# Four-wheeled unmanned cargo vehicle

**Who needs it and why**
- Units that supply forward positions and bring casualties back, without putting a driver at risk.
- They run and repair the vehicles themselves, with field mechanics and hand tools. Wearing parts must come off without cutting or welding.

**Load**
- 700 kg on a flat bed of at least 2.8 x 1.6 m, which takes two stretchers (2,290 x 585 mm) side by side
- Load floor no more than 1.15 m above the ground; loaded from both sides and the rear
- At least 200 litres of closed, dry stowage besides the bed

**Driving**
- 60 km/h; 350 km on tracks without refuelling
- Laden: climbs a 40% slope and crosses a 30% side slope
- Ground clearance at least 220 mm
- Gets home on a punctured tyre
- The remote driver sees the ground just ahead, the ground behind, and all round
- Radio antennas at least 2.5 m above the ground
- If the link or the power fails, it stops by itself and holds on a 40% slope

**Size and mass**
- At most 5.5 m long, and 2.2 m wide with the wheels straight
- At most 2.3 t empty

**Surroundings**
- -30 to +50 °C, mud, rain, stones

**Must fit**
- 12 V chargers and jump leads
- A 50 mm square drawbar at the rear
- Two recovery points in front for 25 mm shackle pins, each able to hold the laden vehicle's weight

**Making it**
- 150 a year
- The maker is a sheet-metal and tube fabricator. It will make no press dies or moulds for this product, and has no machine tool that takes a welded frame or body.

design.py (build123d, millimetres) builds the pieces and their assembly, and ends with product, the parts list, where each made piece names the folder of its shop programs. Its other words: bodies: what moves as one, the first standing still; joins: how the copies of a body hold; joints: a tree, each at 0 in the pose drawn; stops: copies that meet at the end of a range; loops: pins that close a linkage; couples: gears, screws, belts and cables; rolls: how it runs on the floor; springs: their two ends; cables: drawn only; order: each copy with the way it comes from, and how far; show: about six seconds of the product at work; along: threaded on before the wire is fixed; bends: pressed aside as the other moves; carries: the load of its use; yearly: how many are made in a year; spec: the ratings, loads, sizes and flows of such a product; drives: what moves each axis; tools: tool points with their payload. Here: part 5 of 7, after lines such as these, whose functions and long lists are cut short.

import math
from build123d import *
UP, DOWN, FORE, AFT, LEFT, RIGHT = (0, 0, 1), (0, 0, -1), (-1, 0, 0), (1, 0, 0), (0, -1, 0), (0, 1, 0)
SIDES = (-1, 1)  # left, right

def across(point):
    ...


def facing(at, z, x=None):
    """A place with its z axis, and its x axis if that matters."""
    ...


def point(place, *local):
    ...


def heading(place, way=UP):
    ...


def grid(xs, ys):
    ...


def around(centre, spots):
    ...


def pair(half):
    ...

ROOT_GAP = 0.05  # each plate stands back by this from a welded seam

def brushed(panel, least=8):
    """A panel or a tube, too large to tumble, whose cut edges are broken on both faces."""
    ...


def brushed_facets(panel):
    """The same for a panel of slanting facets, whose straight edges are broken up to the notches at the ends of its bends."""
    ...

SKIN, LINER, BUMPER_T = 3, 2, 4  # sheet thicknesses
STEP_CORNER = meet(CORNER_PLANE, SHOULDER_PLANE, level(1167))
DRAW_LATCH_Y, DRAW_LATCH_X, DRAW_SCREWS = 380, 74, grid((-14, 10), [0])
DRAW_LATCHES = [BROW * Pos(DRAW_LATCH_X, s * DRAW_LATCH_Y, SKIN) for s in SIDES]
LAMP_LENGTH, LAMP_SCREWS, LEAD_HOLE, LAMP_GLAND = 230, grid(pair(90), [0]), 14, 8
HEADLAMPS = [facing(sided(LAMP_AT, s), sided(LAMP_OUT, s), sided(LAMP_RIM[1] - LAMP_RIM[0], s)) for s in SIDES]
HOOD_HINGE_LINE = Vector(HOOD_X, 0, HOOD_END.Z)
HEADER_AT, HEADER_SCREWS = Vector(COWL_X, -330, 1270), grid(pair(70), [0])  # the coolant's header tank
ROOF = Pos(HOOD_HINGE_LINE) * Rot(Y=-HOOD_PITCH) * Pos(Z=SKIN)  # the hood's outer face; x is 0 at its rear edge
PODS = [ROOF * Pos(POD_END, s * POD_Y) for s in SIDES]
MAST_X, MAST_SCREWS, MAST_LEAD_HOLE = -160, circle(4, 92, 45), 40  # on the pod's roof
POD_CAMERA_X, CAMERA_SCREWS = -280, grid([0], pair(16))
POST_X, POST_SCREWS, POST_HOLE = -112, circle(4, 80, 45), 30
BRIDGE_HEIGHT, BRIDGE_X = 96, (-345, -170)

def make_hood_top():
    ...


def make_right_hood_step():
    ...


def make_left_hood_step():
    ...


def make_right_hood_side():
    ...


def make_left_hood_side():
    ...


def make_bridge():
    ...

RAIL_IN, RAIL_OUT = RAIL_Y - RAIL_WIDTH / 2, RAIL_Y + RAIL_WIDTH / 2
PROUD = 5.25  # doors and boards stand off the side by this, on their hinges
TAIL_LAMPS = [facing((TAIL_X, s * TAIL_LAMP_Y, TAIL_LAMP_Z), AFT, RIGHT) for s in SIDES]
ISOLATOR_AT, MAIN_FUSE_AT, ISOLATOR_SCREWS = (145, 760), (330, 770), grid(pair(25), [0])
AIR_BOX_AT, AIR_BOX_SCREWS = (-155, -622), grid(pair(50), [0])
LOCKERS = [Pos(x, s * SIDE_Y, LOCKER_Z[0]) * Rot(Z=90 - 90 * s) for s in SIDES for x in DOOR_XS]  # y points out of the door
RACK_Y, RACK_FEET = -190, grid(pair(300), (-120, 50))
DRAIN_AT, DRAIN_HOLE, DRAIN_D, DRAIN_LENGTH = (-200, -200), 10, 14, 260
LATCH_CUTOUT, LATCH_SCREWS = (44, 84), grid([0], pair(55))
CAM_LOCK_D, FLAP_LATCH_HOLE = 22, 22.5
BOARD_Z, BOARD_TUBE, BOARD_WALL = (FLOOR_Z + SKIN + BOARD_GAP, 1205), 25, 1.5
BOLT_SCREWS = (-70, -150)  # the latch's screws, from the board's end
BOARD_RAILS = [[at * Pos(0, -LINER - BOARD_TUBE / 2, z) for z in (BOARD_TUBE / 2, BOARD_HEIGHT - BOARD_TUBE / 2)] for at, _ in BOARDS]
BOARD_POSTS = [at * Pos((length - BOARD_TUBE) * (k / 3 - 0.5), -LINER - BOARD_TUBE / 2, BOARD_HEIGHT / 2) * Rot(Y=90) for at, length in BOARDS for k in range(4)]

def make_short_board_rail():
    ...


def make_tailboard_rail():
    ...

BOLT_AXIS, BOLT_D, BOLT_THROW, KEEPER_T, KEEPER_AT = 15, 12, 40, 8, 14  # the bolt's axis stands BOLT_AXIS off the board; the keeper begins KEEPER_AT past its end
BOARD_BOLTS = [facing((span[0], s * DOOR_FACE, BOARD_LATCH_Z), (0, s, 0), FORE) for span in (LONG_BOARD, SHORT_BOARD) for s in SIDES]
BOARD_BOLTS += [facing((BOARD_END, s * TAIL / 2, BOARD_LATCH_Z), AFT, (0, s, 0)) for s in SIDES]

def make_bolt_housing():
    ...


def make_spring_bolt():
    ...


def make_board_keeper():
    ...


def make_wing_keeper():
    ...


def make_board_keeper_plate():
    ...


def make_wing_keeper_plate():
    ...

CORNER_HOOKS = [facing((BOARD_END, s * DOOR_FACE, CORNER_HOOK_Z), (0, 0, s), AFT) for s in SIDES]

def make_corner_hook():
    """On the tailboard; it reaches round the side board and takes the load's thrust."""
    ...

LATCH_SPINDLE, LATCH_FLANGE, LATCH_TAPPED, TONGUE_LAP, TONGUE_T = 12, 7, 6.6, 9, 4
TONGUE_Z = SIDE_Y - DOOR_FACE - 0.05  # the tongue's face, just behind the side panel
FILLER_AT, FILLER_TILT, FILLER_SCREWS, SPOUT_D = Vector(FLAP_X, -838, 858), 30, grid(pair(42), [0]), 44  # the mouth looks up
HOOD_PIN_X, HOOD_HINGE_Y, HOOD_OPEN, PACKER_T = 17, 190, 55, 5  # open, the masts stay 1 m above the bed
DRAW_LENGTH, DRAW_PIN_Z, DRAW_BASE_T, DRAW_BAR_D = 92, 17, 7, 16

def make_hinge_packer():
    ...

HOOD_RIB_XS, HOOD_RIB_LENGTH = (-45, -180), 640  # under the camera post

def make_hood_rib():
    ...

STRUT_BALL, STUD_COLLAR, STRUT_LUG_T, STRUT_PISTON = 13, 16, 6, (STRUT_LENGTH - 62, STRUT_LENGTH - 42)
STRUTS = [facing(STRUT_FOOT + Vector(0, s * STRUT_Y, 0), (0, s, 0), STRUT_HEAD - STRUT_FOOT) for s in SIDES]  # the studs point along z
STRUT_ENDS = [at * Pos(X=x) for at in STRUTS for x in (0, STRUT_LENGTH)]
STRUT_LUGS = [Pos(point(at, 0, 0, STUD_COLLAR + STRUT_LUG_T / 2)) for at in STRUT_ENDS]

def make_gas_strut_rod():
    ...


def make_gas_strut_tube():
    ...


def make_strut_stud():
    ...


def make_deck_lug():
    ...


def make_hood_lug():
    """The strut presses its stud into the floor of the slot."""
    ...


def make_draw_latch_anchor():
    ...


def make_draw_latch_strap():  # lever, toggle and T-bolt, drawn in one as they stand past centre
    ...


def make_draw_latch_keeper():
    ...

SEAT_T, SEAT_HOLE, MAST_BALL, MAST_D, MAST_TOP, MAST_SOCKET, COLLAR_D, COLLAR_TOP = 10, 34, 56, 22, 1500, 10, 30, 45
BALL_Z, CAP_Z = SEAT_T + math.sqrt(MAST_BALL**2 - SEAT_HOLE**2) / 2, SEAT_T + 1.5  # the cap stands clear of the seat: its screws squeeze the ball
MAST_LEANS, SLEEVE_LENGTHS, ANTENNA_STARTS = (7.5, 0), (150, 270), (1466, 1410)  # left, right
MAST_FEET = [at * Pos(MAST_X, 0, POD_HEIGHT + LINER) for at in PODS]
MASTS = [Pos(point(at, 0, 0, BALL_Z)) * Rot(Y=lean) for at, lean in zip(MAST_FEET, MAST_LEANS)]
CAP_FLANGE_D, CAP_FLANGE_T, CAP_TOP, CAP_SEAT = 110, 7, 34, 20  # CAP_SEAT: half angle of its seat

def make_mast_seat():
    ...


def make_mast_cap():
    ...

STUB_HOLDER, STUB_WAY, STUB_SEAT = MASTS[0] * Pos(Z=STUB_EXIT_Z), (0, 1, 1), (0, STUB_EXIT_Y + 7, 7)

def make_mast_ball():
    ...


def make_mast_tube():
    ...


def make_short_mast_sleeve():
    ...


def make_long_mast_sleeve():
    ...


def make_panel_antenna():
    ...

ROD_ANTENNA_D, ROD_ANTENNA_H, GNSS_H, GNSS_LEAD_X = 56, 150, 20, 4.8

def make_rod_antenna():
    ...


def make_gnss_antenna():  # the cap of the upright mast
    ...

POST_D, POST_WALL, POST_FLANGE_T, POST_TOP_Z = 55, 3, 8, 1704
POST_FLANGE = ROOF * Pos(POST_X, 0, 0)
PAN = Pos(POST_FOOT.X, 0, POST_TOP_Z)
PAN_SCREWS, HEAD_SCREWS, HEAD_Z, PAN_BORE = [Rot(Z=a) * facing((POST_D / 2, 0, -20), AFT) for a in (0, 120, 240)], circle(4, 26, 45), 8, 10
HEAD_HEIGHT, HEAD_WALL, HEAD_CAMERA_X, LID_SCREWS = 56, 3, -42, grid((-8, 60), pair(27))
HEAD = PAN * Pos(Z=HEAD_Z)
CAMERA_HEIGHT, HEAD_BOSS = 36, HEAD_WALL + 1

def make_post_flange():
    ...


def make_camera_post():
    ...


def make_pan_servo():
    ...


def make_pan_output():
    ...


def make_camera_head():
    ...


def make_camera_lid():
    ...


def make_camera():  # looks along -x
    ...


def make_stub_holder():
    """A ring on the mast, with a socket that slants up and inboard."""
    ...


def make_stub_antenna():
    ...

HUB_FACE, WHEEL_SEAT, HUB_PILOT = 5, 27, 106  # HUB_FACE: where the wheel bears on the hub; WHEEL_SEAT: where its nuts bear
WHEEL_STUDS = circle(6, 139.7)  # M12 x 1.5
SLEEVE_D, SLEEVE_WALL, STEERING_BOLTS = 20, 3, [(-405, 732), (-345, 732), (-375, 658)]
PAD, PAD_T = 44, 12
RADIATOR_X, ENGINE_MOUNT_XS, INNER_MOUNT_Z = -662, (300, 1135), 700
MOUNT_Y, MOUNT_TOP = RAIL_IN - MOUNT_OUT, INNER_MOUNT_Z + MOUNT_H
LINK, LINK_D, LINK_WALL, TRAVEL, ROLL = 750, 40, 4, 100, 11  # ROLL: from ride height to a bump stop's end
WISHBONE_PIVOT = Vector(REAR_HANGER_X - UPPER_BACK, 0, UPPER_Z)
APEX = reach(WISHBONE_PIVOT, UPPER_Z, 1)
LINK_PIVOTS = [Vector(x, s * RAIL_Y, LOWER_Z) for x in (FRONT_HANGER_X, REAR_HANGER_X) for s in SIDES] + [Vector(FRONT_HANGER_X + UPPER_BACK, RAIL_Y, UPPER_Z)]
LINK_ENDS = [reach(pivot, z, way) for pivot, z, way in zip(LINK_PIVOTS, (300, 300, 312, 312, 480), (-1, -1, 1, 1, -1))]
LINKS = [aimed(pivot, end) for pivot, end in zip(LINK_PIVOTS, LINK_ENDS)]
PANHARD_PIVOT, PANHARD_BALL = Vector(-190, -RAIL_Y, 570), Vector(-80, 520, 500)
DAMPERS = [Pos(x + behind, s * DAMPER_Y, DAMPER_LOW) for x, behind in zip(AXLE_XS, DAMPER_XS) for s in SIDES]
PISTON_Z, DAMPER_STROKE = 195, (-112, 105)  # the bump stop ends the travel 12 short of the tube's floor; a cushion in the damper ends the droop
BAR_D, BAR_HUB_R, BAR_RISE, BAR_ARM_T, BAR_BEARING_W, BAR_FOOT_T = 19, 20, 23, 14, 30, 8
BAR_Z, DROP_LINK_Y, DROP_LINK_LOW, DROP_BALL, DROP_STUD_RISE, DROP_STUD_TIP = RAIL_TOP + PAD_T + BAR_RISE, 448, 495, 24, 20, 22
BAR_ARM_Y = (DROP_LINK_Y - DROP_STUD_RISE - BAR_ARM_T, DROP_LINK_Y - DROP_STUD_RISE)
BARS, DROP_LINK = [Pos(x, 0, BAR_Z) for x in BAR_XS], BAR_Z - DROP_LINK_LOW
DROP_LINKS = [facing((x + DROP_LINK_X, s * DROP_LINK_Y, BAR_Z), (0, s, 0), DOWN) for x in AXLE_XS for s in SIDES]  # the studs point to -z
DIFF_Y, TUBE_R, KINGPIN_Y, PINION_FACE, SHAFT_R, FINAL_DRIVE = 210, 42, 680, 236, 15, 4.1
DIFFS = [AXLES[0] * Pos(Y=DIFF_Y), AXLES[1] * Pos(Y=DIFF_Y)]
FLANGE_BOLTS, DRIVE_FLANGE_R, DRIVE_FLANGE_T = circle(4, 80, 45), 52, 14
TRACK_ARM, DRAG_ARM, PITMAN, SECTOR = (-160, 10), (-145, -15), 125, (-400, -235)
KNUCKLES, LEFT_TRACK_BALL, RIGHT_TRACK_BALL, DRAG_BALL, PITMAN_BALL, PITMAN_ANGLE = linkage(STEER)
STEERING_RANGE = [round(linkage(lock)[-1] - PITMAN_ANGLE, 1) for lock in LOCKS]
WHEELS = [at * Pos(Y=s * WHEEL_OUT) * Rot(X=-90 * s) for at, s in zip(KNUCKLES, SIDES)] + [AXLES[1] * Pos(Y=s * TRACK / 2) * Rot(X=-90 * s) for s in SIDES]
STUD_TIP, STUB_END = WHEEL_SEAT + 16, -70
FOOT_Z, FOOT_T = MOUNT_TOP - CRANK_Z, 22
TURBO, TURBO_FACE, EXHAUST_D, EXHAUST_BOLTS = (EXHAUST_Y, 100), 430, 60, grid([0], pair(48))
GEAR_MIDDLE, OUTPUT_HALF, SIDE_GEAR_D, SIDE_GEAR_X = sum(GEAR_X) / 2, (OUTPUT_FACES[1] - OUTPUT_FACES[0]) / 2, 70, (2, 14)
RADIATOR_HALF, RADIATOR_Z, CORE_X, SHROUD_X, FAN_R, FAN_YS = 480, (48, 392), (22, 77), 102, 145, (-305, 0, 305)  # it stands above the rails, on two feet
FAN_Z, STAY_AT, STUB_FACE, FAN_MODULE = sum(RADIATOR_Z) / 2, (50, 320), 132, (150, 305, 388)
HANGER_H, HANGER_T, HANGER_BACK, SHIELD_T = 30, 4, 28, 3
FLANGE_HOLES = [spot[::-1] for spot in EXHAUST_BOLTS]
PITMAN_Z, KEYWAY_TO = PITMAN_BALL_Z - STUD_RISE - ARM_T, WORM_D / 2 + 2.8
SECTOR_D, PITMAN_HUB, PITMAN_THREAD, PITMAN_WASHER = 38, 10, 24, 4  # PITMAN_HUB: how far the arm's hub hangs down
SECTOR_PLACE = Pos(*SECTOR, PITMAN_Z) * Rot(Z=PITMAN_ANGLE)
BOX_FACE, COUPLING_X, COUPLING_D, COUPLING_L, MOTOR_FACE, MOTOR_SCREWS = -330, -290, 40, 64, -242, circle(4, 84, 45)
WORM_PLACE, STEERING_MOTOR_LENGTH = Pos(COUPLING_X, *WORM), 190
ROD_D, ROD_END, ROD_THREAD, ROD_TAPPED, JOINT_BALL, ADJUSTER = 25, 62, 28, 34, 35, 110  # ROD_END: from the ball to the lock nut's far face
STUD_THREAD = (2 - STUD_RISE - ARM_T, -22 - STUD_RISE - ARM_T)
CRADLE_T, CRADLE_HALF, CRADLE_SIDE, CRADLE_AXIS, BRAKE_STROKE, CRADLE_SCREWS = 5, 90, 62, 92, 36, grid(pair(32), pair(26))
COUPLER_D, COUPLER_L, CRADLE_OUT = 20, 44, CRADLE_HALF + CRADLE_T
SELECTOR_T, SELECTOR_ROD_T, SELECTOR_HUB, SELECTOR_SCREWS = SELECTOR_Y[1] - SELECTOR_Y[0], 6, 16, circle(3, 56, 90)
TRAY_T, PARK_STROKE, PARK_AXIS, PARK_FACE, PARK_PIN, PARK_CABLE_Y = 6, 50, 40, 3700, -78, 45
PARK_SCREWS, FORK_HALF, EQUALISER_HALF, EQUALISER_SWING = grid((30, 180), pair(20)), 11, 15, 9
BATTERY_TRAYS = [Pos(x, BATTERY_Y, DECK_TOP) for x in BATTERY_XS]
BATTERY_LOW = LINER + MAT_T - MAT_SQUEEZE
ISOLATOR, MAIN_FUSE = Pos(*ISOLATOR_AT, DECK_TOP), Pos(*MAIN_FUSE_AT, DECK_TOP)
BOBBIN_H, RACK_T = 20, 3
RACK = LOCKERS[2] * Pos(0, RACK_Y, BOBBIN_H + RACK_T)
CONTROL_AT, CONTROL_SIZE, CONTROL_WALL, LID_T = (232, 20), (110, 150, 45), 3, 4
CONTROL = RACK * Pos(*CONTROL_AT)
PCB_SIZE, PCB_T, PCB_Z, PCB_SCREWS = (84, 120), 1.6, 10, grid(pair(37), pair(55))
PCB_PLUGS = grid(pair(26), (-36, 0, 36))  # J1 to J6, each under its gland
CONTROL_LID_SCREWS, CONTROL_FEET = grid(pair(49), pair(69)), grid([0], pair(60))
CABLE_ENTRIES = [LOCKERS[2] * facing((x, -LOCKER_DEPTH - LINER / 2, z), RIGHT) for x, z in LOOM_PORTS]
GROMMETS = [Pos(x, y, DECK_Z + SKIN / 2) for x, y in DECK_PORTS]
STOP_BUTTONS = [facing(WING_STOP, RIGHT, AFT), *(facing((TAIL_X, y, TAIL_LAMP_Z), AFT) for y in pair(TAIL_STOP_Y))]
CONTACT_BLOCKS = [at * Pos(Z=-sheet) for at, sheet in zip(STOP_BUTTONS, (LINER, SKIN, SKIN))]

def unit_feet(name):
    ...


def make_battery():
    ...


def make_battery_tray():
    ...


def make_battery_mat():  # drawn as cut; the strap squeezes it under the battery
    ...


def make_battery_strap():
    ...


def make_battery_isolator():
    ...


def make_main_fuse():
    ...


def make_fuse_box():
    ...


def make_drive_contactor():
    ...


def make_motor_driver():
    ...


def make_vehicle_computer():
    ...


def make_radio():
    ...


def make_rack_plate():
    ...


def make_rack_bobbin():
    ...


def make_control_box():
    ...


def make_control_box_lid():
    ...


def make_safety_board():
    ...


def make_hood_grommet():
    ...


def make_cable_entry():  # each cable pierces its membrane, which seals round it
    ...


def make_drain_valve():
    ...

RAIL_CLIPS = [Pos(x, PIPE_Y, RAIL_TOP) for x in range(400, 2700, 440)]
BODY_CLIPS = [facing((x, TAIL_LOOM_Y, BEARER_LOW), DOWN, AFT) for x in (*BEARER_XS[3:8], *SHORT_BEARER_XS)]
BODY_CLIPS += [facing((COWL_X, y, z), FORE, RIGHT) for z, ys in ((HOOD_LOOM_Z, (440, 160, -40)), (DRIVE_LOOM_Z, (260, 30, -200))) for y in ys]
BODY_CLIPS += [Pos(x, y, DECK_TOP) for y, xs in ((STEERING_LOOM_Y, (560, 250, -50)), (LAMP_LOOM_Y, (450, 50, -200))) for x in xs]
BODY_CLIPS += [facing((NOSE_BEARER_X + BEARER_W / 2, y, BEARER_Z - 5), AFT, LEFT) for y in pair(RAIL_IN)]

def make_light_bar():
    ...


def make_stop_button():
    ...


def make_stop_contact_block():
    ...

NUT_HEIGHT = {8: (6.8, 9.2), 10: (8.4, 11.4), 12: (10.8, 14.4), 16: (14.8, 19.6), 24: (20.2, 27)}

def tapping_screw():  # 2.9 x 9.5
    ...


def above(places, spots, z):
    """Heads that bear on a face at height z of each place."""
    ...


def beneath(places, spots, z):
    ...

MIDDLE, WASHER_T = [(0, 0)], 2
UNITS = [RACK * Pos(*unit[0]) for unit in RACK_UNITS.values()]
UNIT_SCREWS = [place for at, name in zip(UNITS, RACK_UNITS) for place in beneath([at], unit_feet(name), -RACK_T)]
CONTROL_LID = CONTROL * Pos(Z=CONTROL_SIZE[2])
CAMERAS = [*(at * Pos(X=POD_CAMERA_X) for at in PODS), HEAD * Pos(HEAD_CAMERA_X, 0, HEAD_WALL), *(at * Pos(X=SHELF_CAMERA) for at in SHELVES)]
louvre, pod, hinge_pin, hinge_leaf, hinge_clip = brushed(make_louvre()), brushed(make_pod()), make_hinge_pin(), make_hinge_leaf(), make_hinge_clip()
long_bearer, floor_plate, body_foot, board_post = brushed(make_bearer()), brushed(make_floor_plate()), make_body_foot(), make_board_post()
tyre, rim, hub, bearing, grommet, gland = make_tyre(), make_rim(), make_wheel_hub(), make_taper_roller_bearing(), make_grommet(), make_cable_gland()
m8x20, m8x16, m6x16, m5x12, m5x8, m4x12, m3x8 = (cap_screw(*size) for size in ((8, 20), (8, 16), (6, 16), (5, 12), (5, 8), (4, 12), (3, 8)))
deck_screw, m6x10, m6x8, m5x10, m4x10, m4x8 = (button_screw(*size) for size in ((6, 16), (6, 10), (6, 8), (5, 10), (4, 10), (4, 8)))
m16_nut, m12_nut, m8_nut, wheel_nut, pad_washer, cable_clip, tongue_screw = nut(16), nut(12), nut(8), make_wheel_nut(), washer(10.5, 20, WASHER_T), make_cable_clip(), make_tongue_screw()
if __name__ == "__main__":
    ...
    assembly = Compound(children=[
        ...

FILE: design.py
        *[at * brushed(make_short_board_rail()) for at in BOARD_RAILS[2] + BOARD_RAILS[3]],  # Short board rail
        *[at * brushed(make_tailboard_rail()) for at in BOARD_RAILS[4]],  # Tailboard rail
        *[at * board_post for at in BOARD_POSTS],  # Board post
        *[at * make_bolt_housing() for at in BOARD_BOLTS],  # Bolt housing
        *[at * make_spring_bolt() for at in BOARD_BOLTS],  # Spring bolt
        *[at * m6x8 for at in beneath(BOARD_BOLTS, grid(BOLT_SCREWS, [0]), -LINER)],  # Bolt housing screw
        *[at * Pos(Z=-PROUD) * make_wing_keeper() for at in BOARD_BOLTS[:2]],  # Wing keeper
        *[at * make_board_keeper() for at in BOARD_BOLTS[2:]],  # Board keeper
        *[at * Pos(Z=-PROUD) * make_wing_keeper_plate() for at in BOARD_BOLTS[:2]],  # Wing keeper plate
        *[at * make_board_keeper_plate() for at in BOARD_BOLTS[2:4]],  # Board keeper plate
        *[at * make_corner_hook() for at in CORNER_HOOKS],  # Corner hook

        Pos(HOOD_HINGE_LINE) * brushed(make_hood_top(), least=30),  # Hood top-1
        Pos(across(STEP_CORNER)) * brushed_facets(make_left_hood_step()),  # Left hood step-1
        Pos(STEP_CORNER) * brushed_facets(make_right_hood_step()),  # Right hood step-1
        Pos(across(STEP_CORNER)) * brushed(make_left_hood_side()),  # Left hood side-1
        Pos(STEP_CORNER) * brushed(make_right_hood_side()),  # Right hood side-1
        *[ROOF * Pos(0, y, ROOT_GAP) * make_hinge_packer() for y in pair(HOOD_HINGE_Y)],  # Hinge packer
        *[ROOF * Pos(x, 0, -SKIN - BOARD_TUBE / 2) * Rot(Z=90) * brushed(make_hood_rib()) for x in HOOD_RIB_XS],  # Hood rib
        *[at * make_deck_lug() for at in STRUT_LUGS[::2]],  # Deck lug
        *[at * make_hood_lug() for at in STRUT_LUGS[1::2]],  # Hood lug
        *[at * make_gas_strut_rod() for at in STRUTS],  # Gas strut rod
        *[at * make_gas_strut_tube() for at in STRUTS],  # Gas strut tube
        *[at * make_strut_stud() for at in STRUT_ENDS],  # Strut stud
        *[at * m8_nut for at in above(STRUT_ENDS, MIDDLE, STUD_COLLAR + STRUT_LUG_T)],  # Strut nut
        *[at * make_draw_latch_anchor() for at in DRAW_LATCHES],  # Draw latch anchor
        *[at * make_draw_latch_strap() for at in DRAW_LATCHES],  # Draw latch strap
        *[at * m5x10 for at in beneath(DRAW_LATCHES, DRAW_SCREWS, -SKIN)],  # Draw latch screw
        *[at * make_draw_latch_keeper() for at in DRAW_LATCHES],  # Draw latch keeper
        *[at * pod for at in PODS],  # Pod
        ROOF * Pos(Z=BRIDGE_HEIGHT) * brushed(make_bridge()),  # Bridge-1
        *[at * make_mast_seat() for at in MAST_FEET],  # Mast seat
        *[at * Pos(Z=CAP_Z) * make_mast_cap() for at in MAST_FEET],  # Mast cap
        *[at * m8x20 for at in above(MAST_FEET, MAST_SCREWS, CAP_Z + CAP_FLANGE_T)],  # Mast screw
        *[at * make_mast_ball() for at in MASTS],  # Mast ball
        *[at * make_mast_tube() for at in MASTS],  # Mast tube
        MASTS[0] * Pos(Z=COLLAR_TOP) * make_short_mast_sleeve(),  # Short mast sleeve-1
        MASTS[1] * Pos(Z=COLLAR_TOP) * make_long_mast_sleeve(),  # Long mast sleeve-1
        MASTS[0] * Pos(Z=ANTENNA_STARTS[0]) * make_panel_antenna(),  # Panel antenna-1
        MASTS[1] * Pos(Z=ANTENNA_STARTS[1]) * make_rod_antenna(),  # Rod antenna-1
        MASTS[1] * Pos(Z=ANTENNA_STARTS[1] + ROD_ANTENNA_H) * make_gnss_antenna(),  # GNSS antenna-1
        POST_FLANGE * make_post_flange(),  # Post flange-1
        *[at * m6x10 for at in beneath([POST_FLANGE], POST_SCREWS, -SKIN)],  # Post screw
        PAN * make_camera_post(),  # Camera post-1
        PAN * make_pan_servo(),  # Pan servo-1
        PAN * make_pan_output(),  # Pan output-1
        *[PAN * at * m4x10 for at in PAN_SCREWS],  # Pan servo screw
        HEAD * make_camera_head(),  # Camera head-1
        *[at * m3x8 for at in above([HEAD], HEAD_SCREWS, HEAD_BOSS)],  # Head screw
        HEAD * Pos(Z=HEAD_HEIGHT) * make_camera_lid(),  # Camera lid-1
        *[at * tapping_screw() for at in above([HEAD], LID_SCREWS, HEAD_HEIGHT + LINER)],  # Camera lid screw
        STUB_HOLDER * make_stub_holder(),  # Stub holder-1
        STUB_HOLDER * facing(STUB_SEAT, STUB_WAY) * make_stub_antenna(),  # Stub antenna-1
        *[at * make_camera() for at in CAMERAS],  # Camera
        *[at * m4x10 for at in beneath(CAMERAS, CAMERA_SCREWS, -SKIN)],  # Camera screw

        *[at * make_battery_tray() for at in BATTERY_TRAYS],  # Battery tray
        *[at * Pos(Z=LINER) * make_battery_mat() for at in BATTERY_TRAYS],  # Battery mat
        *[at * Pos(Z=BATTERY_LOW) * make_battery() for at in BATTERY_TRAYS],  # Battery
        *[at * Rot(Z=90) * make_battery_strap() for at in BATTERY_TRAYS],  # Battery strap
        ISOLATOR * make_battery_isolator(),  # Battery isolator-1
        MAIN_FUSE * make_main_fuse(),  # Main fuse-1
        RACK * brushed(make_rack_plate()),  # Rack plate-1
        *[at * make_rack_bobbin() for at in above([RACK], RACK_FEET, -RACK_T - BOBBIN_H)],  # Rack bobbin
        *[at * m6x10 for at in above([RACK], RACK_FEET, 0) + beneath([RACK], RACK_FEET, -RACK_T - BOBBIN_H - LINER)],  # Bobbin screw
        UNITS[0] * make_fuse_box(),  # Fuse box-1
        UNITS[1] * make_drive_contactor(),  # Drive contactor-1
        UNITS[2] * make_motor_driver(),  # Motor driver-1
        UNITS[3] * make_vehicle_computer(),  # Vehicle computer-1
        UNITS[4] * make_radio(),  # Radio-1
        *[at * m5x12 for at in UNIT_SCREWS],  # Rack screw
        CONTROL * make_control_box(),  # Control box-1
        *[at * m5x8 for at in beneath([CONTROL], CONTROL_FEET, -RACK_T)],  # Control box screw
        CONTROL * Pos(Z=PCB_Z) * make_safety_board(),  # Safety board-1
        *[at * m3x8 for at in above([CONTROL], PCB_SCREWS, PCB_Z + PCB_T)],  # Board screw
        CONTROL_LID * make_control_box_lid(),  # Control box lid-1
        *[at * m4x12 for at in above([CONTROL_LID], CONTROL_LID_SCREWS, LID_T)],  # Control lid screw
        *[at * gland for at in above([CONTROL_LID], PCB_PLUGS, LID_T)],  # Cable gland
        *[at * grommet for at in GROMMETS],  # Grommet
        *[at * make_cable_entry() for at in CABLE_ENTRIES],  # Cable entry
        LOCKERS[2] * Pos(*DRAIN_AT, -LINER / 2) * make_drain_valve(),  # Drain valve-1
        *[at * Pos(MAST_X, 0, -SKIN / 2) * make_hood_grommet() for at in PODS],  # Hood grommet
        *[at * cable_clip for at in RAIL_CLIPS + BODY_CLIPS],  # Cable clip
        *[at * make_light_bar() for at in HEADLAMPS],  # Headlamp
        *[at * make_light_bar() for at in TAIL_LAMPS],  # Tail lamp
        *[at * m5x10 for at in beneath(HEADLAMPS, LAMP_SCREWS, -LINER) + beneath(TAIL_LAMPS, LAMP_SCREWS, -SKIN)],  # Lamp screw
        *[at * make_stop_button() for at in STOP_BUTTONS],  # Stop button
        *[at * make_stop_contact_block() for at in CONTACT_BLOCKS],  # Stop contact block
    ])

# ---------------------------------------------------------------- Words for the product's lists
def copies(text):
    """'Rail 1-3 5, Plate' stands for Rail-1, Rail-2, Rail-3, Rail-5 and Plate-1."""
    found = []
    for entry in text.split(", "):
        name = " ".join(word for word in entry.split() if not word[0].isdigit())
        for run in [word.split("-") for word in entry.split() if word[0].isdigit()] or [["1"]]:
            found += [f"{name}-{n}" for n in range(int(run[0]), int(run[-1]) + 1)]
    return found


def xyz(vector):
    return [round(v, 4) + 0.0 for v in Vector(vector)]


def made(names, material, finish, **more):
    return {name: {"folder": name.lower().replace(" ", "_"), "material": material, "finish": finish, **more} for name in names.split(", ")}


def handed(names):
    return ", ".join(f"{side} {name}" for name in names.split(", ") for side in ("Left", "Right"))


def standard(names, size, **more):
    return {name: {"bought": size, **more} for name in names.split(", ")}


def bought(name, unit, finish, grams, material="steel C45", threads=()):
    return {name: {"bought": unit, "finish": finish, "material": material, "grams": grams, **({"threads": list(threads)} if threads else {})}}


PITCHES = {3: 0.5, 4: 0.7, 5: 0.8, 6: 1, 8: 1.25, 10: 1.5, 12: 1.75, 16: 2, 24: 1.5}


def threads(d, spots, axis, span, male=False, pitch=None):
    """Threads along an axis; spots are given as for prism."""
    ends = [[{"x": (w, u, v), "y": (u, w, v), "z": (u, v, w)}[axis] for w in span] for u, v in spots]
    return [{"male": male, "d": d, "pitch": pitch or PITCHES[d], "from": xyz(a), "to": xyz(b)} for a, b in ends]


def joined(how, hosts, guests):
    return [[guest, host, how] for host in copies(hosts) for guest in copies(guests)]


def paired(how, hosts, guests):
    """Each host takes its share of the guests, in turn."""
    hosts, guests = copies(hosts), copies(guests)
    return [[guest, hosts[k * len(hosts) // len(guests)], how] for k, guest in enumerate(guests)]


def joint(kind, name, on, at, axis, limits=None, moves=None, **more):
    return {"name": name, "type": kind, "on": on, "moves": moves or name, "at": xyz(at), "axis": xyz(axis), **({"range": limits} if limits else {}), **more}


def ball_loop(first, second, at):
    return {"between": [first, second], "type": "ball", "at": xyz(at), "axis": xyz(UP)}


def geared(follows, drive, ratio, between):
    return {"follows": follows, "drive": drive, "ratio": ratio, "between": copies(between), "unit": True}


def put(what, way=UP, travel=600, **more):
    return [{"put": [what] if what[0] == "@" else copies(what), "from": xyz(way), "travel": travel, **more}]


def put_by(what, *moves, **more):
    """The moves lead from its place outward."""
    return [{"put": [what] if what[0] == "@" else copies(what), "path": [xyz(move) for move in moves], **more}]


def each(what, way, travel):
    return [{"put": [copy], "from": xyz(way), "travel": travel} for copy in copies(what)]


def fit(what, places, travel, way=UP, singly=False):
    """Copies that go in along an axis of their own places; those of one direction go together, or singly where room is tight."""
    steps = {}
    for copy in copies(what):
        direction = xyz(heading(places[int(copy.split("-")[-1]) - 1], way))
        steps.setdefault(copy if singly else tuple(direction), {"put": [], "from": direction, "travel": travel})["put"].append(copy)
    return list(steps.values())


def group(name, *steps):
    return [{"group": name, "steps": sum(steps, [])}]


# ---------------------------------------------------------------- Pieces
GREEN, BLACK, ZINC, PLASTIC, RUBBER, IRON, ALLOY = "#4d6646 paint", "#1e2022 paint", "zinc steel", "black plastic", "black rubber", "dark grey paint", "aluminium"
MILD, STRONG, TOUGH, CAST, LIGHT = "mild steel S235", "structural steel S355", "alloy steel 42CrMo4", "ductile iron", "aluminium A356"
AXLE_SET = "live axle set with a self-locking differential gearbox 4.1:1 in each axle, disc brakes and rear parking brakes"
POWERTRAIN = "3.0 l turbodiesel motor 140 kW 420 N m with charge cooler, automatic gearbox, transfer gearbox with a torque-biasing differential, vacuum pump, starter and 14 V 220 A alternator"
PROPELLER_SHAFT, COIL_OVER, WHEEL = "propeller shaft with two constant velocity joints and a slip spline", "coil-over damper, 217 mm stroke", "17 inch alloy wheel with 285/70 R17 tyre and run-flat ring"
STEERING_BOX, ROD_JOINT = "worm and sector steering gearbox 17:1 with its drop arm and an absolute angle sensor", "tie rod end M16, ball stud 22 with a 1:10 taper"
LINK_JOINT, BAR_KIT, DROP_LINK_UNIT = "sealed spherical joint 45 x 52 with spacers for M16", "anti-roll bar 19 mm with splined 320 mm arms and two bearings", "drop link with two ball joints M16"
STEERING_MOTOR_UNIT, SELECTOR_MOTOR_UNIT = "suppressed worm gear motor 12 V 850 W, 70 N m, 85 rpm, with a multi-turn absolute encoder", "suppressed worm gear motor 12 V 60 W, 12 N m, 30 rpm, with encoder"
BRAKE_UNIT, PARKING_UNIT = "ball screw actuator 12 V 300 W, 2 kN, 120 mm/s, whose spring pushes with 1 kN when its magnet lets go", "spring brake actuator 2.5 kN, released at 18 mm/s by a motor 12 V 90 W and held off by a magnet"
MASTER_CYLINDER, COOLER, PAN_UNIT = "tandem master cylinder with vacuum booster", "radiator with charge water and gearbox oil coolers, three fan motors 12 V 400 W and their fused controller", "hollow shaft pan servo 12 V 6 W with worm gear"
DOOR_LATCH, CAM_LOCK, SPRING_BOLT, GAS_STRUT = "quarter-turn lever latch with detent", "quarter-turn cam lock with detent", "spring bolt 12 mm that parks drawn back", "locking gas strut 14/28, 675 N, with ball ends M8"
DRAW_LATCH = "steel toggle latch 3 kN with a safety catch"
STOP_BUTTON, CONTROL_BOX, LIGHT_BAR = "emergency stop button 22 mm, 2 NC 10 A", "die-cast enclosure 110 x 150 x 49 IP66", "LED light bar 12 V 18 W"
LOCKED = " with thread lock"
SPINDLE_THREAD = threads(5, MIDDLE, "z", (TONGUE_Z - TONGUE_T + 0.5, TONGUE_Z + 8))


def flange_threads(x, way, y=0, z=0):
    return threads(10, around((y, z), FLANGE_BOLTS), "x", (x, x - way * DRIVE_FLANGE_T))


def foot_threads(x):
    return threads(12, grid([x], pair(MOUNT_Y)), "z", (FOOT_Z, FOOT_Z + FOOT_T))


def lock_nuts(names, d, grams):
    unit = f"full-height lock nut ISO 7040 M{d} x {PITCHES[d]}, class 10"
    return {name: bought(name, unit, ZINC, grams, threads=threads(d, MIDDLE, "z", (0, NUT_HEIGHT[d][1])))[name] for name in names.split(", ")}


def rack_piece(name, key, unit, finish, grams):
    return bought(name, unit, finish, grams, LIGHT, threads(5, unit_feet(key), "z", (0, 12)))


PIECES = {
    **made(handed("rail") + ", Crossmember, Crush sleeve, Tow sleeve, Hanger plate, Hanger web, Hanger tie, Tower plate, Panhard plate, Stop outrigger, Mount bracket, Hitch receiver, Link eye, Wishbone leg, Apex plate, Link tube, Tow eye", STRONG, BLACK),
    **made("Parking brake tray, Belly skid, Front skid, Skid cheek, Track rod, Drag link, Panhard rod", STRONG, BLACK),
    **made("Tapped pad, Steering motor plate, Selector motor plate, Tank bottom, Tank top, Tank baffle, Tank ring, Tank strap, Tank lug, Brake cradle, Cradle tie, Battery tray, Battery strap, Radiator stay, Deck lug", MILD, BLACK),
    **made("Bumper middle, " + handed("bumper end") + ", Pod, Bridge, Mast seat, Post flange, Camera post, Drain tube, Camera shelf, Rear wheel well, Splash plate, " + handed("deck"), MILD, BLACK),
    **made("Long board skin, Short board skin, Tailboard skin, Long board rail, Short board rail, Tailboard rail, Board post, Board keeper, Board keeper plate, Corner hook", MILD, BLACK),
    **made(handed("side panel, wing, wing pocket, shoulder, lamp panel, lamp pocket, cheek, hood step, hood side") + ", Grille, Louvre, Short louvre, Cowl, Bulkhead, Hood top, Hood ledge, Hood rib, Hood lug, Hinge packer", MILD, GREEN),
    **made("Bearer, Short bearer, Well bearer, Nose bearer, Hinge pin, Hinge leaf, Hood hinge pin, Hood hinge leaf", STRONG, GREEN),
    **made("Body foot, Foot web, Floor plate, Middle floor plate, Hatch frame, Floor hatch, Rear quarter, Sill, Tail panel, Locker shell, Locker tray, Equipment tray", MILD, GREEN),
    **made("Rope hook, Filler bracket, Locker door, Door liner, Fuel flap, Wing keeper, Wing keeper plate", MILD, GREEN),
    **made("Steering coupling", STRONG, ZINC), **made("Brake coupler, Selector lever, Selector crank, Selector rod, Equaliser, Tow eye shim", MILD, ZINC),
    **made("Exhaust pipe, Middle pipe, Pipe hanger, Exhaust flange, Tapped flange", "stainless steel 304", "stainless steel"), **made("Heat shield", "aluminium 5052-H32", ALLOY),
    **made("Coil spring, Rear coil spring", "spring steel", BLACK),
    **made("Mast ball", MILD, "blackened steel"), **made("Mast cap, Mast tube", "aluminium 6061-T6", BLACK),
    **made("Rack plate, Camera lid", "aluminium 5052-H32", BLACK),
    **made("Camera head, Short mast sleeve, Long mast sleeve, Stub holder", "PA12", PLASTIC),
    **made("Strap liner, Battery mat", "foam", RUBBER), **made("Tank pad", "rubber EPDM", RUBBER),
    **made("Safety board", "FR4", "green plastic"),

    **standard("Link bolt, Tow eye bolt", "ISO4017 M16x120 10.9"), **standard("Damper bolt", "ISO4017 M12x90"),
    **standard("Steering box bolt", "ISO4017 M12x90" + LOCKED), **standard("Mount bolt", "ISO4017 M12x80" + LOCKED),
    **standard("Flange bolt", "ISO4017 M10x55 10.9" + LOCKED), **standard("Equaliser bolt", "ISO4017 M10x35"), **standard("Exhaust bolt", "ISO4017 M10x20"), **standard("Pad bolt", "ISO4017 M10x16" + LOCKED), **standard("Bar bolt", "ISO4017 M10x20" + LOCKED), **standard("Pad washer", "ISO7089 M10"),
    **standard("Deck bolt", "ISO4762 M8x20"), **standard("Steering motor screw, Parking actuator screw", "ISO4762 M8x20" + LOCKED), **standard("Brake screw, Stay screw", "ISO4762 M8x16" + LOCKED),
    **standard("Mast screw", "ISO4762 M8x20" + LOCKED, finish="blackened steel"), **standard("Selector motor screw", "ISO4762 M6x16" + LOCKED), **standard("Rack screw, Pickup screw", "ISO4762 M5x12" + LOCKED),
    **standard("Control box screw", "ISO4762 M5x8" + LOCKED), **standard("Control lid screw", "ISO4762 M4x12"), **standard("Head screw, Board screw", "ISO4762 M3x8" + LOCKED),
    **standard("Deck screw, Header tank screw", "ISO7380 M6x16" + LOCKED), **standard("Filler screw, Hatch screw, Post screw, Bobbin screw", "ISO7380 M6x10" + LOCKED), **standard("Bolt housing screw", "ISO7380 M6x8" + LOCKED), **standard("Lamp screw, Draw latch screw", "ISO7380 M5x10" + LOCKED),
    **standard("Pan servo screw, Camera screw", "ISO7380 M4x10" + LOCKED, finish="blackened steel"), **standard("Latch screw", "ISO7380 M4x8" + LOCKED), **standard("Set screw", "ISO4026 M6x10" + LOCKED),
    **standard("Camera lid screw", "TAPPING 2.9x9.5", finish="blackened steel"), **standard("Rod lock nut", "ISO4035 M16"), **standard("Pushrod lock nut", "ISO4035 M10"),
    **lock_nuts("Link nut, Tow eye nut, Ball stud nut, Drop link nut", 16, 36), **lock_nuts("Mount nut, Damper nut", 12, 16), **lock_nuts("Drop arm nut", PITMAN_THREAD, 120),
    **standard("Equaliser nut", "ISO7040 M10"), **standard("Deck nut, Strut nut", "ISO7040 M8"), **standard("Abutment nut", "ISO4035 M12" + LOCKED),
    **standard("Hinge clip", "DIN6799 6"), **standard("Hood hinge clip", "DIN6799 10"), **standard("Cable gland", "GLAND M16"),
    **bought("Drop arm washer", "hardened washer ISO 7089 M24", ZINC, 32), **bought("Shoulder screw", "shoulder screw ISO 7379 8 x 8 M6" + LOCKED, "blackened steel", 11, threads=threads(6, MIDDLE, "z", (0, -11), True)),
    **bought("Tongue screw", "flanged button head screw ISO 7380-2 M5 x 10" + LOCKED, ZINC, 2.5, threads=threads(5, MIDDLE, "z", (0, -10), True)),
    **bought("Wheel nut", "flanged wheel nut M12 x 1.5", "blackened steel", 26, threads=threads(12, MIDDLE, "z", (0, 14), pitch=1.5)),
    **bought("Exhaust washer", "wedge-lock washer pair for M10", "stainless steel", 2, "stainless steel 316"),
    **bought("Cross pin", "spring pin ISO 8752 4 x 32", "steel", 2, "spring steel"),

    **bought("Selector bush", "sintered bronze bush 8 x 12 x 6", "bronze", 3, "sintered bronze"),
    **bought("Rubber mount", "rubber body mount 60 x 30 with steel sleeve for M12", RUBBER, 160, "rubber NR"),
    **bought("Rebound cushion", "rubber rebound cushion 50 x 15 with steel sleeve and washer for M12", RUBBER, 90, "rubber NR"),
    **bought("Link bush", LINK_JOINT, "steel", 200, TOUGH), **bought("Link ball", LINK_JOINT, "steel", 230, TOUGH),
    **bought("Anti-roll bar", BAR_KIT, BLACK, 3300, "spring steel"), **bought("Anti-roll bar arm", BAR_KIT, BLACK, 1400, "spring steel"), **bought("Bar bearing", BAR_KIT, ZINC, 300, MILD),
    **bought("Drop link", DROP_LINK_UNIT, BLACK, 620), **bought("Drop link stud", DROP_LINK_UNIT, "steel", 125, TOUGH, threads(16, MIDDLE, "z", (-DROP_STUD_RISE - BAR_ARM_T - DROP_STUD_TIP, 2 - DROP_STUD_RISE - BAR_ARM_T), True)),
    **bought("Bump stop", "progressive rubber bump stop M10, 25 kN at 40 mm", RUBBER, 280, "rubber NR", threads(10, MIDDLE, "z", (0, -10), True)),
    **bought("Damper tube", COIL_OVER, BLACK, 3200), **bought("Damper rod", COIL_OVER, "chrome", 1100), **bought("Damper bush", COIL_OVER, RUBBER, 60, "rubber NR"),
    **bought("Spring seat", COIL_OVER, ALLOY, 330, "aluminium 6061-T6"),

    **bought("Front axle housing", AXLE_SET, BLACK, 46000, CAST), **bought("Rear axle housing", AXLE_SET, BLACK, 52000, CAST),
    **bought("Left knuckle", AXLE_SET, BLACK, 6000, CAST), **bought("Right knuckle", AXLE_SET, BLACK, 6400, CAST), **bought("Taper roller bearing", AXLE_SET, "steel", 370, "bearing steel 100Cr6"),
    **bought("Wheel hub", AXLE_SET, IRON, 4500, threads=threads(12, WHEEL_STUDS, "z", (STUD_TIP, HUB_FACE), True, 1.5)), **bought("Brake disc", AXLE_SET, "dark grey paint", 7500, "cast iron"),
    **bought("Brake caliper", AXLE_SET, BLACK, 3000, CAST), **bought("Constant velocity joint", AXLE_SET, RUBBER, 520), **bought("Differential", AXLE_SET, "steel", 13000),
    **bought("Pinion", AXLE_SET, "steel", 4000, threads=flange_threads(PINION_FACE, 1)), **bought("Long front shaft", AXLE_SET, "steel", 5000), **bought("Short front shaft", AXLE_SET, "steel", 2700),
    **bought("Long rear shaft", AXLE_SET, "steel", 5100), **bought("Short rear shaft", AXLE_SET, "steel", 2800),
    **bought("Tyre", WHEEL, RUBBER, 25000, "rubber NR"), **bought("Rim", WHEEL, "#141516 paint", 14000, LIGHT), **bought("Run-flat ring", WHEEL, PLASTIC, 7000, "PA6"),

    **bought("Engine", POWERTRAIN, IRON, 205000, "cast iron", foot_threads(ENGINE_MOUNT_XS[0]) + threads(10, around(TURBO, EXHAUST_BOLTS), "x", (TURBO_FACE, TURBO_FACE - 14))),
    **bought("Crankshaft", POWERTRAIN, "steel", 48000), **bought("Gearbox", POWERTRAIN, ALLOY, 68000, LIGHT, foot_threads(ENGINE_MOUNT_XS[1])), **bought("Selector shaft", POWERTRAIN, "steel", 80),
    **bought("Transfer case", POWERTRAIN, ALLOY, 12000, LIGHT), **bought("Main shaft", POWERTRAIN, "steel", 10000), **bought("Idler gear", POWERTRAIN, "steel", 5000),
    **bought("Centre differential", POWERTRAIN, "steel", 4300), **bought("Output shaft", POWERTRAIN, "steel", 2400, threads=flange_threads(OUTPUT_HALF, 1)),
    **bought("Joint race", PROPELLER_SHAFT, BLACK, 1900), **bought("Slip stub", PROPELLER_SHAFT, BLACK, 1800),
    **bought("Front shaft tube", PROPELLER_SHAFT, BLACK, 3600), **bought("Rear shaft tube", PROPELLER_SHAFT, BLACK, 5000),
    **bought("Radiator", COOLER, BLACK, 24000, "aluminium 3003-H14", threads(12, grid([0], pair(MOUNT_Y)), "z", (0, FOOT_T + 4))
             + [thread for s in SIDES for thread in threads(8, [STAY_AT], "y", (s * RADIATOR_HALF, s * (RADIATOR_HALF - 16)))]),
    **bought("Cooling fan", COOLER, PLASTIC, 500, "PA6-GF30"), **bought("Header tank", "coolant header tank 2.5 l with pressure cap", "white plastic", 600, "PP", threads(6, HEADER_SCREWS, "x", (0, -15))),
    **bought("Air filter", "canister air filter with bracket", PLASTIC, 1800, "PP", threads(6, AIR_BOX_SCREWS, "z", (0, 15))),
    **bought("Silencer", "silencer 140 x 500 with tailpipe, for 60 mm pipe", "stainless steel", 7000, "stainless steel 304", threads(10, FLANGE_HOLES, "x", (0, 14))),
    **bought("Exhaust mount", "rubber exhaust mount 40 x 30, M10 stud and nut", RUBBER, 75, "rubber EPDM", threads(10, MIDDLE, "z", (-PAD_T, 0), True) + threads(10, MIDDLE, "z", (HANGER_H, HANGER_H - 12))),
    **bought("Exhaust bellows", "braided exhaust bellows 60 x 200, weld-in", "stainless steel", 700, "stainless steel 304"), **bought("Tank vent", "weld-in tank vent with rollover valve", "steel", 110, MILD),
    **bought("Fuel pickup", "flanged in-tank fuel pump 12 V 60 W with swirl pot, strainer and level sender", PLASTIC, 1100, "POM"),
    **bought("Tank spout", "weld-on beaded spout 44 mm with a check flap", BLACK, 150, MILD), **bought("Tank drain", "weld-on drain boss with plug M14", "steel", 85, MILD),
    **bought("Filler neck", "fuel filler neck 44 mm with sealed cap", BLACK, 450, LIGHT, threads(6, FILLER_SCREWS, "z", (0, 8))),

    **bought("Steering box", STEERING_BOX, IRON, 9000, CAST, threads(12, [(x - SECTOR[0], z - PITMAN_Z) for x, z in STEERING_BOLTS], "y", (-RAIL_IN - SECTOR[1], 24 - RAIL_IN - SECTOR[1]))),
    **bought("Sector shaft", STEERING_BOX, "steel", 3600, TOUGH, threads(PITMAN_THREAD, MIDDLE, "z", (-PITMAN_HUB - PITMAN_WASHER - 30, 2 - PITMAN_HUB), True)),
    **bought("Worm shaft", STEERING_BOX, "steel", 1400), **bought("Drop arm", STEERING_BOX, BLACK, 1400, TOUGH),
    **bought("Steering motor", STEERING_MOTOR_UNIT, BLACK, 8000, LIGHT, threads(8, MOTOR_SCREWS, "x", (0, 16))), **bought("Steering motor shaft", STEERING_MOTOR_UNIT, "steel", 260),
    **bought("Rod end", ROD_JOINT, "steel", 450, TOUGH, threads(16, MIDDLE, "x", (ROD_END + ROD_THREAD, ROD_END - 14), True)),
    **bought("Ball stud", ROD_JOINT, "steel", 300, TOUGH, threads(16, MIDDLE, "z", STUD_THREAD[::-1], True)),
    **bought("Rod adjuster", "track rod adjuster M16 with left-hand and right-hand threads", ZINC, 330, TOUGH, threads(16, MIDDLE, "x", (0, ROD_TAPPED)) + threads(16, MIDDLE, "x", (ADJUSTER + ROD_THREAD, ADJUSTER), True)),
    **bought("Master cylinder", MASTER_CYLINDER, BLACK, 4200, LIGHT, threads(8, CRADLE_SCREWS, "x", (0, -16))),
    **bought("Brake pushrod", MASTER_CYLINDER, "steel", 160, threads=threads(10, MIDDLE, "x", (CRADLE_OUT - 4, CRADLE_OUT - 34), True)),
    **bought("Brake actuator", BRAKE_UNIT, ALLOY, 3400, LIGHT, threads(8, CRADLE_SCREWS, "x", (0, 16))),
    **bought("Brake actuator rod", BRAKE_UNIT, "chrome", 450, threads=threads(10, MIDDLE, "x", (4 - CRADLE_OUT, COUPLER_L / 2 - CRADLE_OUT), True)),
    **bought("Selector motor", SELECTOR_MOTOR_UNIT, BLACK, 1900, LIGHT, threads(6, SELECTOR_SCREWS, "x", (0, 12))), **bought("Selector motor shaft", SELECTOR_MOTOR_UNIT, "steel", 110),
    **bought("Parking actuator", PARKING_UNIT, ALLOY, 3600, LIGHT, threads(8, PARK_SCREWS, "z", (-PARK_AXIS, 16 - PARK_AXIS))),
    **bought("Parking actuator rod", PARKING_UNIT, "chrome", 420),
    **bought("Cable abutment", "sheath abutment M12 for a parking brake cable", ZINC, 30, MILD, threads(12, MIDDLE, "z", (18, 0), True)), **bought("Hose union", "weld-on brake hose union M10 x 1", BLACK, 85, MILD),

    **bought("Lashing ring", "weld-on lashing ring 800 daN", BLACK, 260, MILD),
    **bought("Latch housing", DOOR_LATCH, "#2f3b2d paint", 260, "zinc", threads(4, LATCH_SCREWS, "z", (0, LATCH_TAPPED))), **bought("Latch handle", DOOR_LATCH, BLACK, 75, threads=SPINDLE_THREAD),
    **bought("Cam lock housing", CAM_LOCK, "#2f3b2d paint", 90, "zinc", threads(CAM_LOCK_D, MIDDLE, "z", (-8, -2), True, 1)), **bought("Cam lock handle", CAM_LOCK, BLACK, 30, threads=SPINDLE_THREAD),
    **bought("Cam lock nut", "panel nut M22 x 1", ZINC, 5, MILD, threads(CAM_LOCK_D, MIDDLE, "z", (0, 2.5), pitch=1)),
    **bought("Door tongue", "ramped cam 66 mm for an 8 mm square", ZINC, 65, MILD), **bought("Flap tongue", "ramped cam 49 mm for an 8 mm square", ZINC, 48, MILD),
    **bought("Door seal", "hollow sponge rubber seal 13 x 5, joined to a frame", RUBBER, 35, "foam"), **bought("Buffer", "snap-in rubber buffer 24 x 30", RUBBER, 13, "rubber EPDM"),
    **bought("Bolt housing", SPRING_BOLT, BLACK, 330, MILD, threads(6, grid(BOLT_SCREWS, [0]), "z", (0, 8))), **bought("Spring bolt", SPRING_BOLT, BLACK, 210),
    **bought("Draw latch anchor", DRAW_LATCH, ZINC, 70, MILD, threads(5, DRAW_SCREWS, "z", (0, DRAW_BASE_T))), **bought("Draw latch strap", DRAW_LATCH, ZINC, 110, MILD),
    **bought("Draw latch keeper", "keeper for a toggle latch, weld-on", BLACK, 55, MILD),
    **bought("Gas strut tube", GAS_STRUT, BLACK, 570), **bought("Gas strut rod", GAS_STRUT, "chrome", 710), **bought("Strut stud", GAS_STRUT, ZINC, 22, threads=threads(8, MIDDLE, "z", (STUD_COLLAR + 17, STUD_COLLAR), True)),

    **bought("Panel antenna", "sector antenna for a 22 mm mast", PLASTIC, 450, "ABS"), **bought("Rod antenna", "omnidirectional antenna for a 22 mm mast", PLASTIC, 300, "ABS"),
    **bought("GNSS antenna", "active GNSS patch antenna, 56 mm", PLASTIC, 60, "ABS"),
    **bought("Stub antenna", "backup link stub antenna", RUBBER, 8, "ABS"), **bought("Camera", "day and night network camera 12 V 3 W", PLASTIC, 110, LIGHT, threads(4, CAMERA_SCREWS, "z", (0, 8))),
    **bought("Pan servo", PAN_UNIT, BLACK, 320, LIGHT, [{"male": False, "d": 4, "pitch": 0.7, "from": xyz(point(at, 0, 0, -POST_WALL)), "to": xyz(point(at, 0, 0, -12))} for at in PAN_SCREWS]),
    **bought("Pan output", PAN_UNIT, BLACK, 45, LIGHT, threads(3, HEAD_SCREWS, "z", (HEAD_Z, 3.05))),
    **bought("Battery", "AGM battery 12 V 70 Ah, case L3", PLASTIC, 20500, "PP"),
    **bought("Battery isolator", "battery isolator 12 V 300 A", "red plastic", 420, "PA6-GF30", threads(6, ISOLATOR_SCREWS, "z", (0, 15))),
    **bought("Main fuse", "fuse 32 V 200 A in a covered holder", PLASTIC, 160, "PA6-GF30", threads(6, ISOLATOR_SCREWS, "z", (0, 15))),
    **bought("Rack bobbin", "rubber bobbin 25 x 20, M6 both ends", RUBBER, 25, "rubber NR", threads(6, MIDDLE, "z", (0, 9)) + threads(6, MIDDLE, "z", (BOBBIN_H, BOBBIN_H - 9))),
    **rack_piece("Fuse box", "fuse box", "fuse box 12 V 200 A, eight ways, IP67", PLASTIC, 600), **rack_piece("Drive contactor", "contactor", "sealed contactor 12 V 200 A, coil 0.5 A, off-delay 5 s", PLASTIC, 450),
    **rack_piece("Motor driver", "motor driver", "four channel motor driver 12 V 120 A, 180 A peak, with CAN, IP67", ALLOY, 1300), **rack_piece("Vehicle computer", "computer", "fanless vehicle computer 12 V 30 W with GNSS, IMU and backup modem, IP67", IRON, 2000),
    **rack_piece("Radio", "radio", "two channel data radio 12 V 20 W, IP67", IRON, 850),
    **bought("Control box", CONTROL_BOX, ALLOY, 340, LIGHT, threads(4, CONTROL_LID_SCREWS, "z", (CONTROL_SIZE[2], CONTROL_SIZE[2] - 12)) + threads(3, PCB_SCREWS, "z", (PCB_Z, 2)) + threads(5, CONTROL_FEET, "z", (0, 6))),
    **bought("Control box lid", "lid for enclosure 110 x 150, tapped for six M16 glands", ALLOY, 165, LIGHT, threads(16, PCB_PLUGS, "z", (LID_T, 0), pitch=1.5)),
    **bought("Grommet", "rubber grommet for an 80 mm hole", RUBBER, 18, "rubber EPDM"), **bought("Hood grommet", "rubber grommet for a 40 mm hole", RUBBER, 8, "rubber EPDM"),
    **bought("Cable entry", "membrane cable entry IP66 for an 80 mm hole in 2 mm sheet", RUBBER, 28, "rubber EPDM"), **bought("Drain valve", "duckbill drain for a 10 mm hole", RUBBER, 2, "rubber EPDM"),
    **bought("Cable clip", "weld-on harness clip 40 x 20, bent shut by hand", BLACK, 35, MILD),
    **bought("Headlamp", LIGHT_BAR + ", white", "white plastic", 280, LIGHT, threads(5, LAMP_SCREWS, "z", (0, 10))),
    **bought("Tail lamp", LIGHT_BAR + ", red", "dark red plastic", 280, LIGHT, threads(5, LAMP_SCREWS, "z", (0, 10))),
    **bought("Stop button", STOP_BUTTON, "red plastic", 25, "PA6", threads(22, MIDDLE, "z", (-16, -SKIN), True, 1.5)), **bought("Stop contact block", "contact block 2 NC 10 A for a 22 mm button", PLASTIC, 60, "PA6", threads(22, MIDDLE, "z", (0, -16), pitch=1.5)),
}

# ---------------------------------------------------------------- What moves, and how
ENDS, HANDS = ("front", "rear"), ("left", "right")
CORNERS = [f"{end} {hand}" for end in ENDS for hand in HANDS]
LINK_NAMES, LINK_AXLES = [f"{name} link" for name in (*CORNERS, "front upper")], [f"{ENDS[k]} axle" for k in (0, 0, 1, 1, 0)]
FAN_NAMES, BAR_HALVES = ("left fan", "fan", "right fan"), [f"{end} {part}" for end in ENDS for part in ("bar", "bar twist")]
DOOR_NAMES = [f"{hand} {end} door" for hand in HANDS for end in ENDS]
BOARD_NAMES = [f"{hand} {size} board" for size in ("long", "short") for hand in HANDS] + ["tailboard"]
BOLT_NAMES = [f"{name} bolt" for name in BOARD_NAMES[:4]] + [f"{hand} tailboard bolt" for hand in HANDS]
SPRING_NAMES = ["Coil spring 1", "Coil spring 2", "Rear coil spring 1", "Rear coil spring 2"]
HALF_SHAFTS = ["Constant velocity joint 1", "Constant velocity joint 2", "Long rear shaft", "Short rear shaft"]
BOARD_PARTS = ["Long board skin 1, Long board rail 1-2", "Long board skin 2, Long board rail 3-4", "Short board skin 1, Short board rail 1-2", "Short board skin 2, Short board rail 3-4", "Tailboard skin, Tailboard rail 1-2"]
BOARD_FITTINGS = ["Bolt housing 1, Bolt housing screw 1-2, Board keeper 1, Board keeper plate 1", "Bolt housing 2, Bolt housing screw 3-4, Board keeper 2, Board keeper plate 2",
                  "Bolt housing 3, Bolt housing screw 5-6, Board keeper 3", "Bolt housing 4, Bolt housing screw 7-8, Board keeper 4", "Bolt housing 5-6, Bolt housing screw 9-12, Corner hook 1-2"]


def share(k, count, skip=0):
    """The numbers of the k-th set of count copies."""
    return f"{skip + k * count + 1}-{skip + (k + 1) * count}"


BODIES = {
    "chassis": "Left rail",
    "rear wishbone": "Link eye 1-3, Link bush 1-3, Wishbone leg 1-2, Apex plate", "Panhard rod": "Panhard rod, Link eye 14, Link bush 14, Rod end 5, Rod lock nut 5",
    "front axle": "Front axle housing, Taper roller bearing 9-10 13-14, Link ball 5 7 13, Link bolt 5 7 13, Link nut 5 7 13, Damper bolt 1 3, Damper nut 1 3, Ball stud 5, Ball stud nut 5, Drop link stud 2 4, Drop link nut 2 4",
    "rear axle": "Rear axle housing, Taper roller bearing 5-8 11-12 15-16, Brake caliper 3-4, Link ball 3 9 11, Link bolt 3 9 11, Link nut 3 9 11, Damper bolt 5 7, Damper nut 5 7, Drop link stud 6 8, Drop link nut 6 8",
    **{name: f"Link tube {k + 1}, Link eye {share(k, 2, 3)}, Link bush {share(k, 2, 3)}" for k, name in enumerate(LINK_NAMES)},
    **{name: f"Anti-roll bar{' arm' * (k % 2)} {k // 2 + 1}, Drop link stud {2 * k + 1}, Drop link nut {2 * k + 1}" for k, name in enumerate(BAR_HALVES)},
    **{f"{corner} drop link": f"Drop link {k + 1}" for k, corner in enumerate(CORNERS)},
    **{f"{corner} damper": f"Damper tube {k + 1}, Damper bush {2 * k + 1}" for k, corner in enumerate(CORNERS)},
    **{f"{corner} damper rod": f"Damper rod {k + 1}, Damper bush {2 * k + 2}, Spring seat {k + 1}" for k, corner in enumerate(CORNERS)},
    "left knuckle": "Left knuckle, Taper roller bearing 1-2, Brake caliper 1, Ball stud 1, Ball stud nut 1",
    "right knuckle": "Right knuckle, Taper roller bearing 3-4, Brake caliper 2, Ball stud 2 4, Ball stud nut 2 4",
    "track rod": "Track rod, Rod adjuster 1, Rod end 1-2, Rod lock nut 1-2", "drag link": "Drag link, Rod adjuster 2, Rod end 3-4, Rod lock nut 3-4",
    "drop arm": "Drop arm, Sector shaft, Drop arm washer, Drop arm nut, Ball stud 3, Ball stud nut 3",
    "steering worm": "Worm shaft, Steering coupling, Steering motor shaft, Set screw 1-2",
    **{f"{corner} wheel": f"Tyre {k + 1}, Rim {k + 1}, Run-flat ring {k + 1}, Wheel hub {k + 1}, Brake disc {k + 1}, Wheel nut {share(k, 6)}, {HALF_SHAFTS[k]}" for k, corner in enumerate(CORNERS)},
    "front differential": "Differential 1, Long front shaft, Short front shaft", "rear differential": "Differential 2",
    **{f"{end} pinion": f"Pinion {k + 1}, Joint race {2 * k + 2}, Flange bolt {share(2 * k + 1, 4)}" for k, end in enumerate(ENDS)},
    "output shaft": "Output shaft 1, Joint race 3, Flange bolt 9-12", "front output shaft": "Output shaft 2, Joint race 1, Flange bolt 1-4", "centre differential": "Centre differential",
    "idler gear": "Idler gear", "main shaft": "Main shaft", "crankshaft": "Crankshaft", **{name: f"Cooling fan {k + 1}" for k, name in enumerate(FAN_NAMES)},
    "front shaft": "Slip stub 1", "front shaft tube": "Front shaft tube", "rear shaft": "Slip stub 2", "rear shaft tube": "Rear shaft tube",
    "brake": "Brake pushrod, Pushrod lock nut, Brake coupler, Brake actuator rod", "parking brake": "Parking actuator rod, Equaliser bolt, Equaliser nut", "equaliser": "Equaliser",
    "selector": "Selector motor shaft, Selector crank, Cross pin 2, Shoulder screw 2", "selector rod": "Selector rod, Selector bush 1-2", "selector lever": "Selector shaft, Selector lever, Cross pin 1, Shoulder screw 1",
    **{name: f"Locker door {k + 1}, Door liner {k + 1}, Door seal {k + 1}, Latch housing {k + 1}, Latch screw {share(k, 2)}, Hinge leaf {share(k, 2)}" for k, name in enumerate(DOOR_NAMES)},
    **{f"{name} latch": f"Latch handle {k + 1}, Door tongue {k + 1}, Tongue screw {k + 1}" for k, name in enumerate(DOOR_NAMES)},
    "fuel flap": "Fuel flap, Cam lock housing, Cam lock nut, Hinge leaf 9", "fuel flap latch": "Cam lock handle, Flap tongue, Tongue screw 5",
    **{name: f"{BOARD_PARTS[k]}, Board post {share(k, 4)}, Hinge leaf {share(k, 2, 9)}, {BOARD_FITTINGS[k]}" for k, name in enumerate(BOARD_NAMES)},
    **{name: f"Spring bolt {k + 1}" for k, name in enumerate(BOLT_NAMES)},
    "hood": "Hood top, " + handed("hood step, hood side") + ", Hinge packer 1-2, Hood hinge leaf 1-2, Hood rib 1-2, Hood lug 1-2, Draw latch keeper 1-2, Pod 1-2, Bridge, Mast seat 1-2, Mast cap 1-2, "
            "Mast screw 1-8, Post flange, Post screw 1-4, Camera post, Pan servo, Pan servo screw 1-3, Camera 1-2, Camera screw 1-4, Hood grommet 1-2, Strut stud 2 4, Strut nut 2 4",
    **{f"{hand} strut {part}": f"Gas strut {part} {k + 1}" for k, hand in enumerate(HANDS) for part in ("rod", "tube")},
    **{f"{hand} draw latch": f"Draw latch strap {k + 1}" for k, hand in enumerate(HANDS)},
    "left mast": "Mast ball 1, Mast tube 1, Short mast sleeve, Panel antenna, Stub holder, Stub antenna", "right mast": "Mast ball 2, Mast tube 2, Long mast sleeve, Rod antenna, GNSS antenna",
    "camera pan": "Pan output, Camera head, Head screw 1-4, Camera lid, Camera lid screw 1-4, Camera 3, Camera screw 5-6",
}

BOUNCE = round(math.degrees(TRAVEL / LINK), 1)
WHEEL_CARRIERS = ["left knuckle", "right knuckle", "rear axle", "rear axle"]
DOOR_OPEN, BOARD_OPEN, FLAP_OPEN = 195, (170, 175, 178, 178, 175), 180
BOARDS_FREED = [{**{BOLT_NAMES[n]: BOLT_THROW for n in bolts}, **({"tailboard": 90} if k in (2, 3) else {})} for k, bolts in enumerate(((0, 2), (1, 3), (2, 4, 5), (3, 4, 5), (4, 5)))]


def swing(hinge_set):
    """The hinge line of a door, with the axis about which it opens."""
    leaf = hinge_set[0][1]
    return leaf.position, heading(leaf)


DAMPER_RANGES = ((-TRAVEL, DAMPER_STROKE[1]), DAMPER_STROKE)  # the front axle travels as its two dampers do, up to the end of the bump stops
JOINTS = [
    joint("ball", "front bounce", "chassis", LINK_PIVOTS[0], heading(LINKS[0], AFT), moves=LINK_NAMES[0]), joint("ball", "front axle", LINK_NAMES[0], LINK_ENDS[0], AFT),
    joint("hinge", "rear bounce", "chassis", WISHBONE_PIVOT, LEFT, [-BOUNCE, BOUNCE], "rear wishbone"),
    joint("ball", "rear axle", "rear wishbone", APEX, AFT, {"tilt": [-12, 12], "lean": [-12, 12], "turn": [-ROLL, ROLL]}),
    *(joint("ball", name, "chassis", LINK_PIVOTS[k], heading(LINKS[k], AFT)) for k, name in enumerate(LINK_NAMES) if k),
    joint("ball", "Panhard rod", "chassis", PANHARD_PIVOT, PANHARD_BALL - PANHARD_PIVOT),
    *(joint("hinge", f"{end} bar", "chassis", BARS[k].position, RIGHT) for k, end in enumerate(ENDS)),
    *(joint("hinge", f"{end} bar twist", f"{end} bar", point(BARS[k], 0, BAR_ARM_Y[0], 0), RIGHT, flexes=f"Anti-roll bar-{k + 1}") for k, end in enumerate(ENDS)),
    *(joint("ball", f"{corner} drop link", BAR_HALVES[k], DROP_LINKS[k].position, DOWN) for k, corner in enumerate(CORNERS)),
    *(joint("ball", f"{corner} damper", f"{ENDS[k // 2]} axle", DAMPERS[k].position, UP) for k, corner in enumerate(CORNERS)),
    *(joint("slide", f"{corner} damper rod", f"{corner} damper", point(DAMPERS[k], 0, 0, PISTON_Z), UP, list(DAMPER_RANGES[k // 2])) for k, corner in enumerate(CORNERS)),
    joint("hinge", "steering", "chassis", SECTOR_PLACE.position, UP, STEERING_RANGE, "drop arm"),
    joint("hinge", "steering worm", "chassis", WORM_PLACE.position, AFT),
    joint("ball", "drag link", "drop arm", PITMAN_BALL, DRAG_BALL - PITMAN_BALL),
    *(joint("hinge", f"{hand} knuckle", "front axle", KNUCKLES[k].position, UP) for k, hand in enumerate(HANDS)),
    joint("ball", "track rod", "left knuckle", LEFT_TRACK_BALL, RIGHT_TRACK_BALL - LEFT_TRACK_BALL),

    *(joint("hinge", f"{corner} wheel", WHEEL_CARRIERS[k], WHEELS[k].position, heading(WHEELS[k]) * -SIDES[k % 2]) for k, corner in enumerate(CORNERS)),
    *(joint("hinge", f"{end} differential", f"{end} axle", DIFFS[k].position, LEFT) for k, end in enumerate(ENDS)),
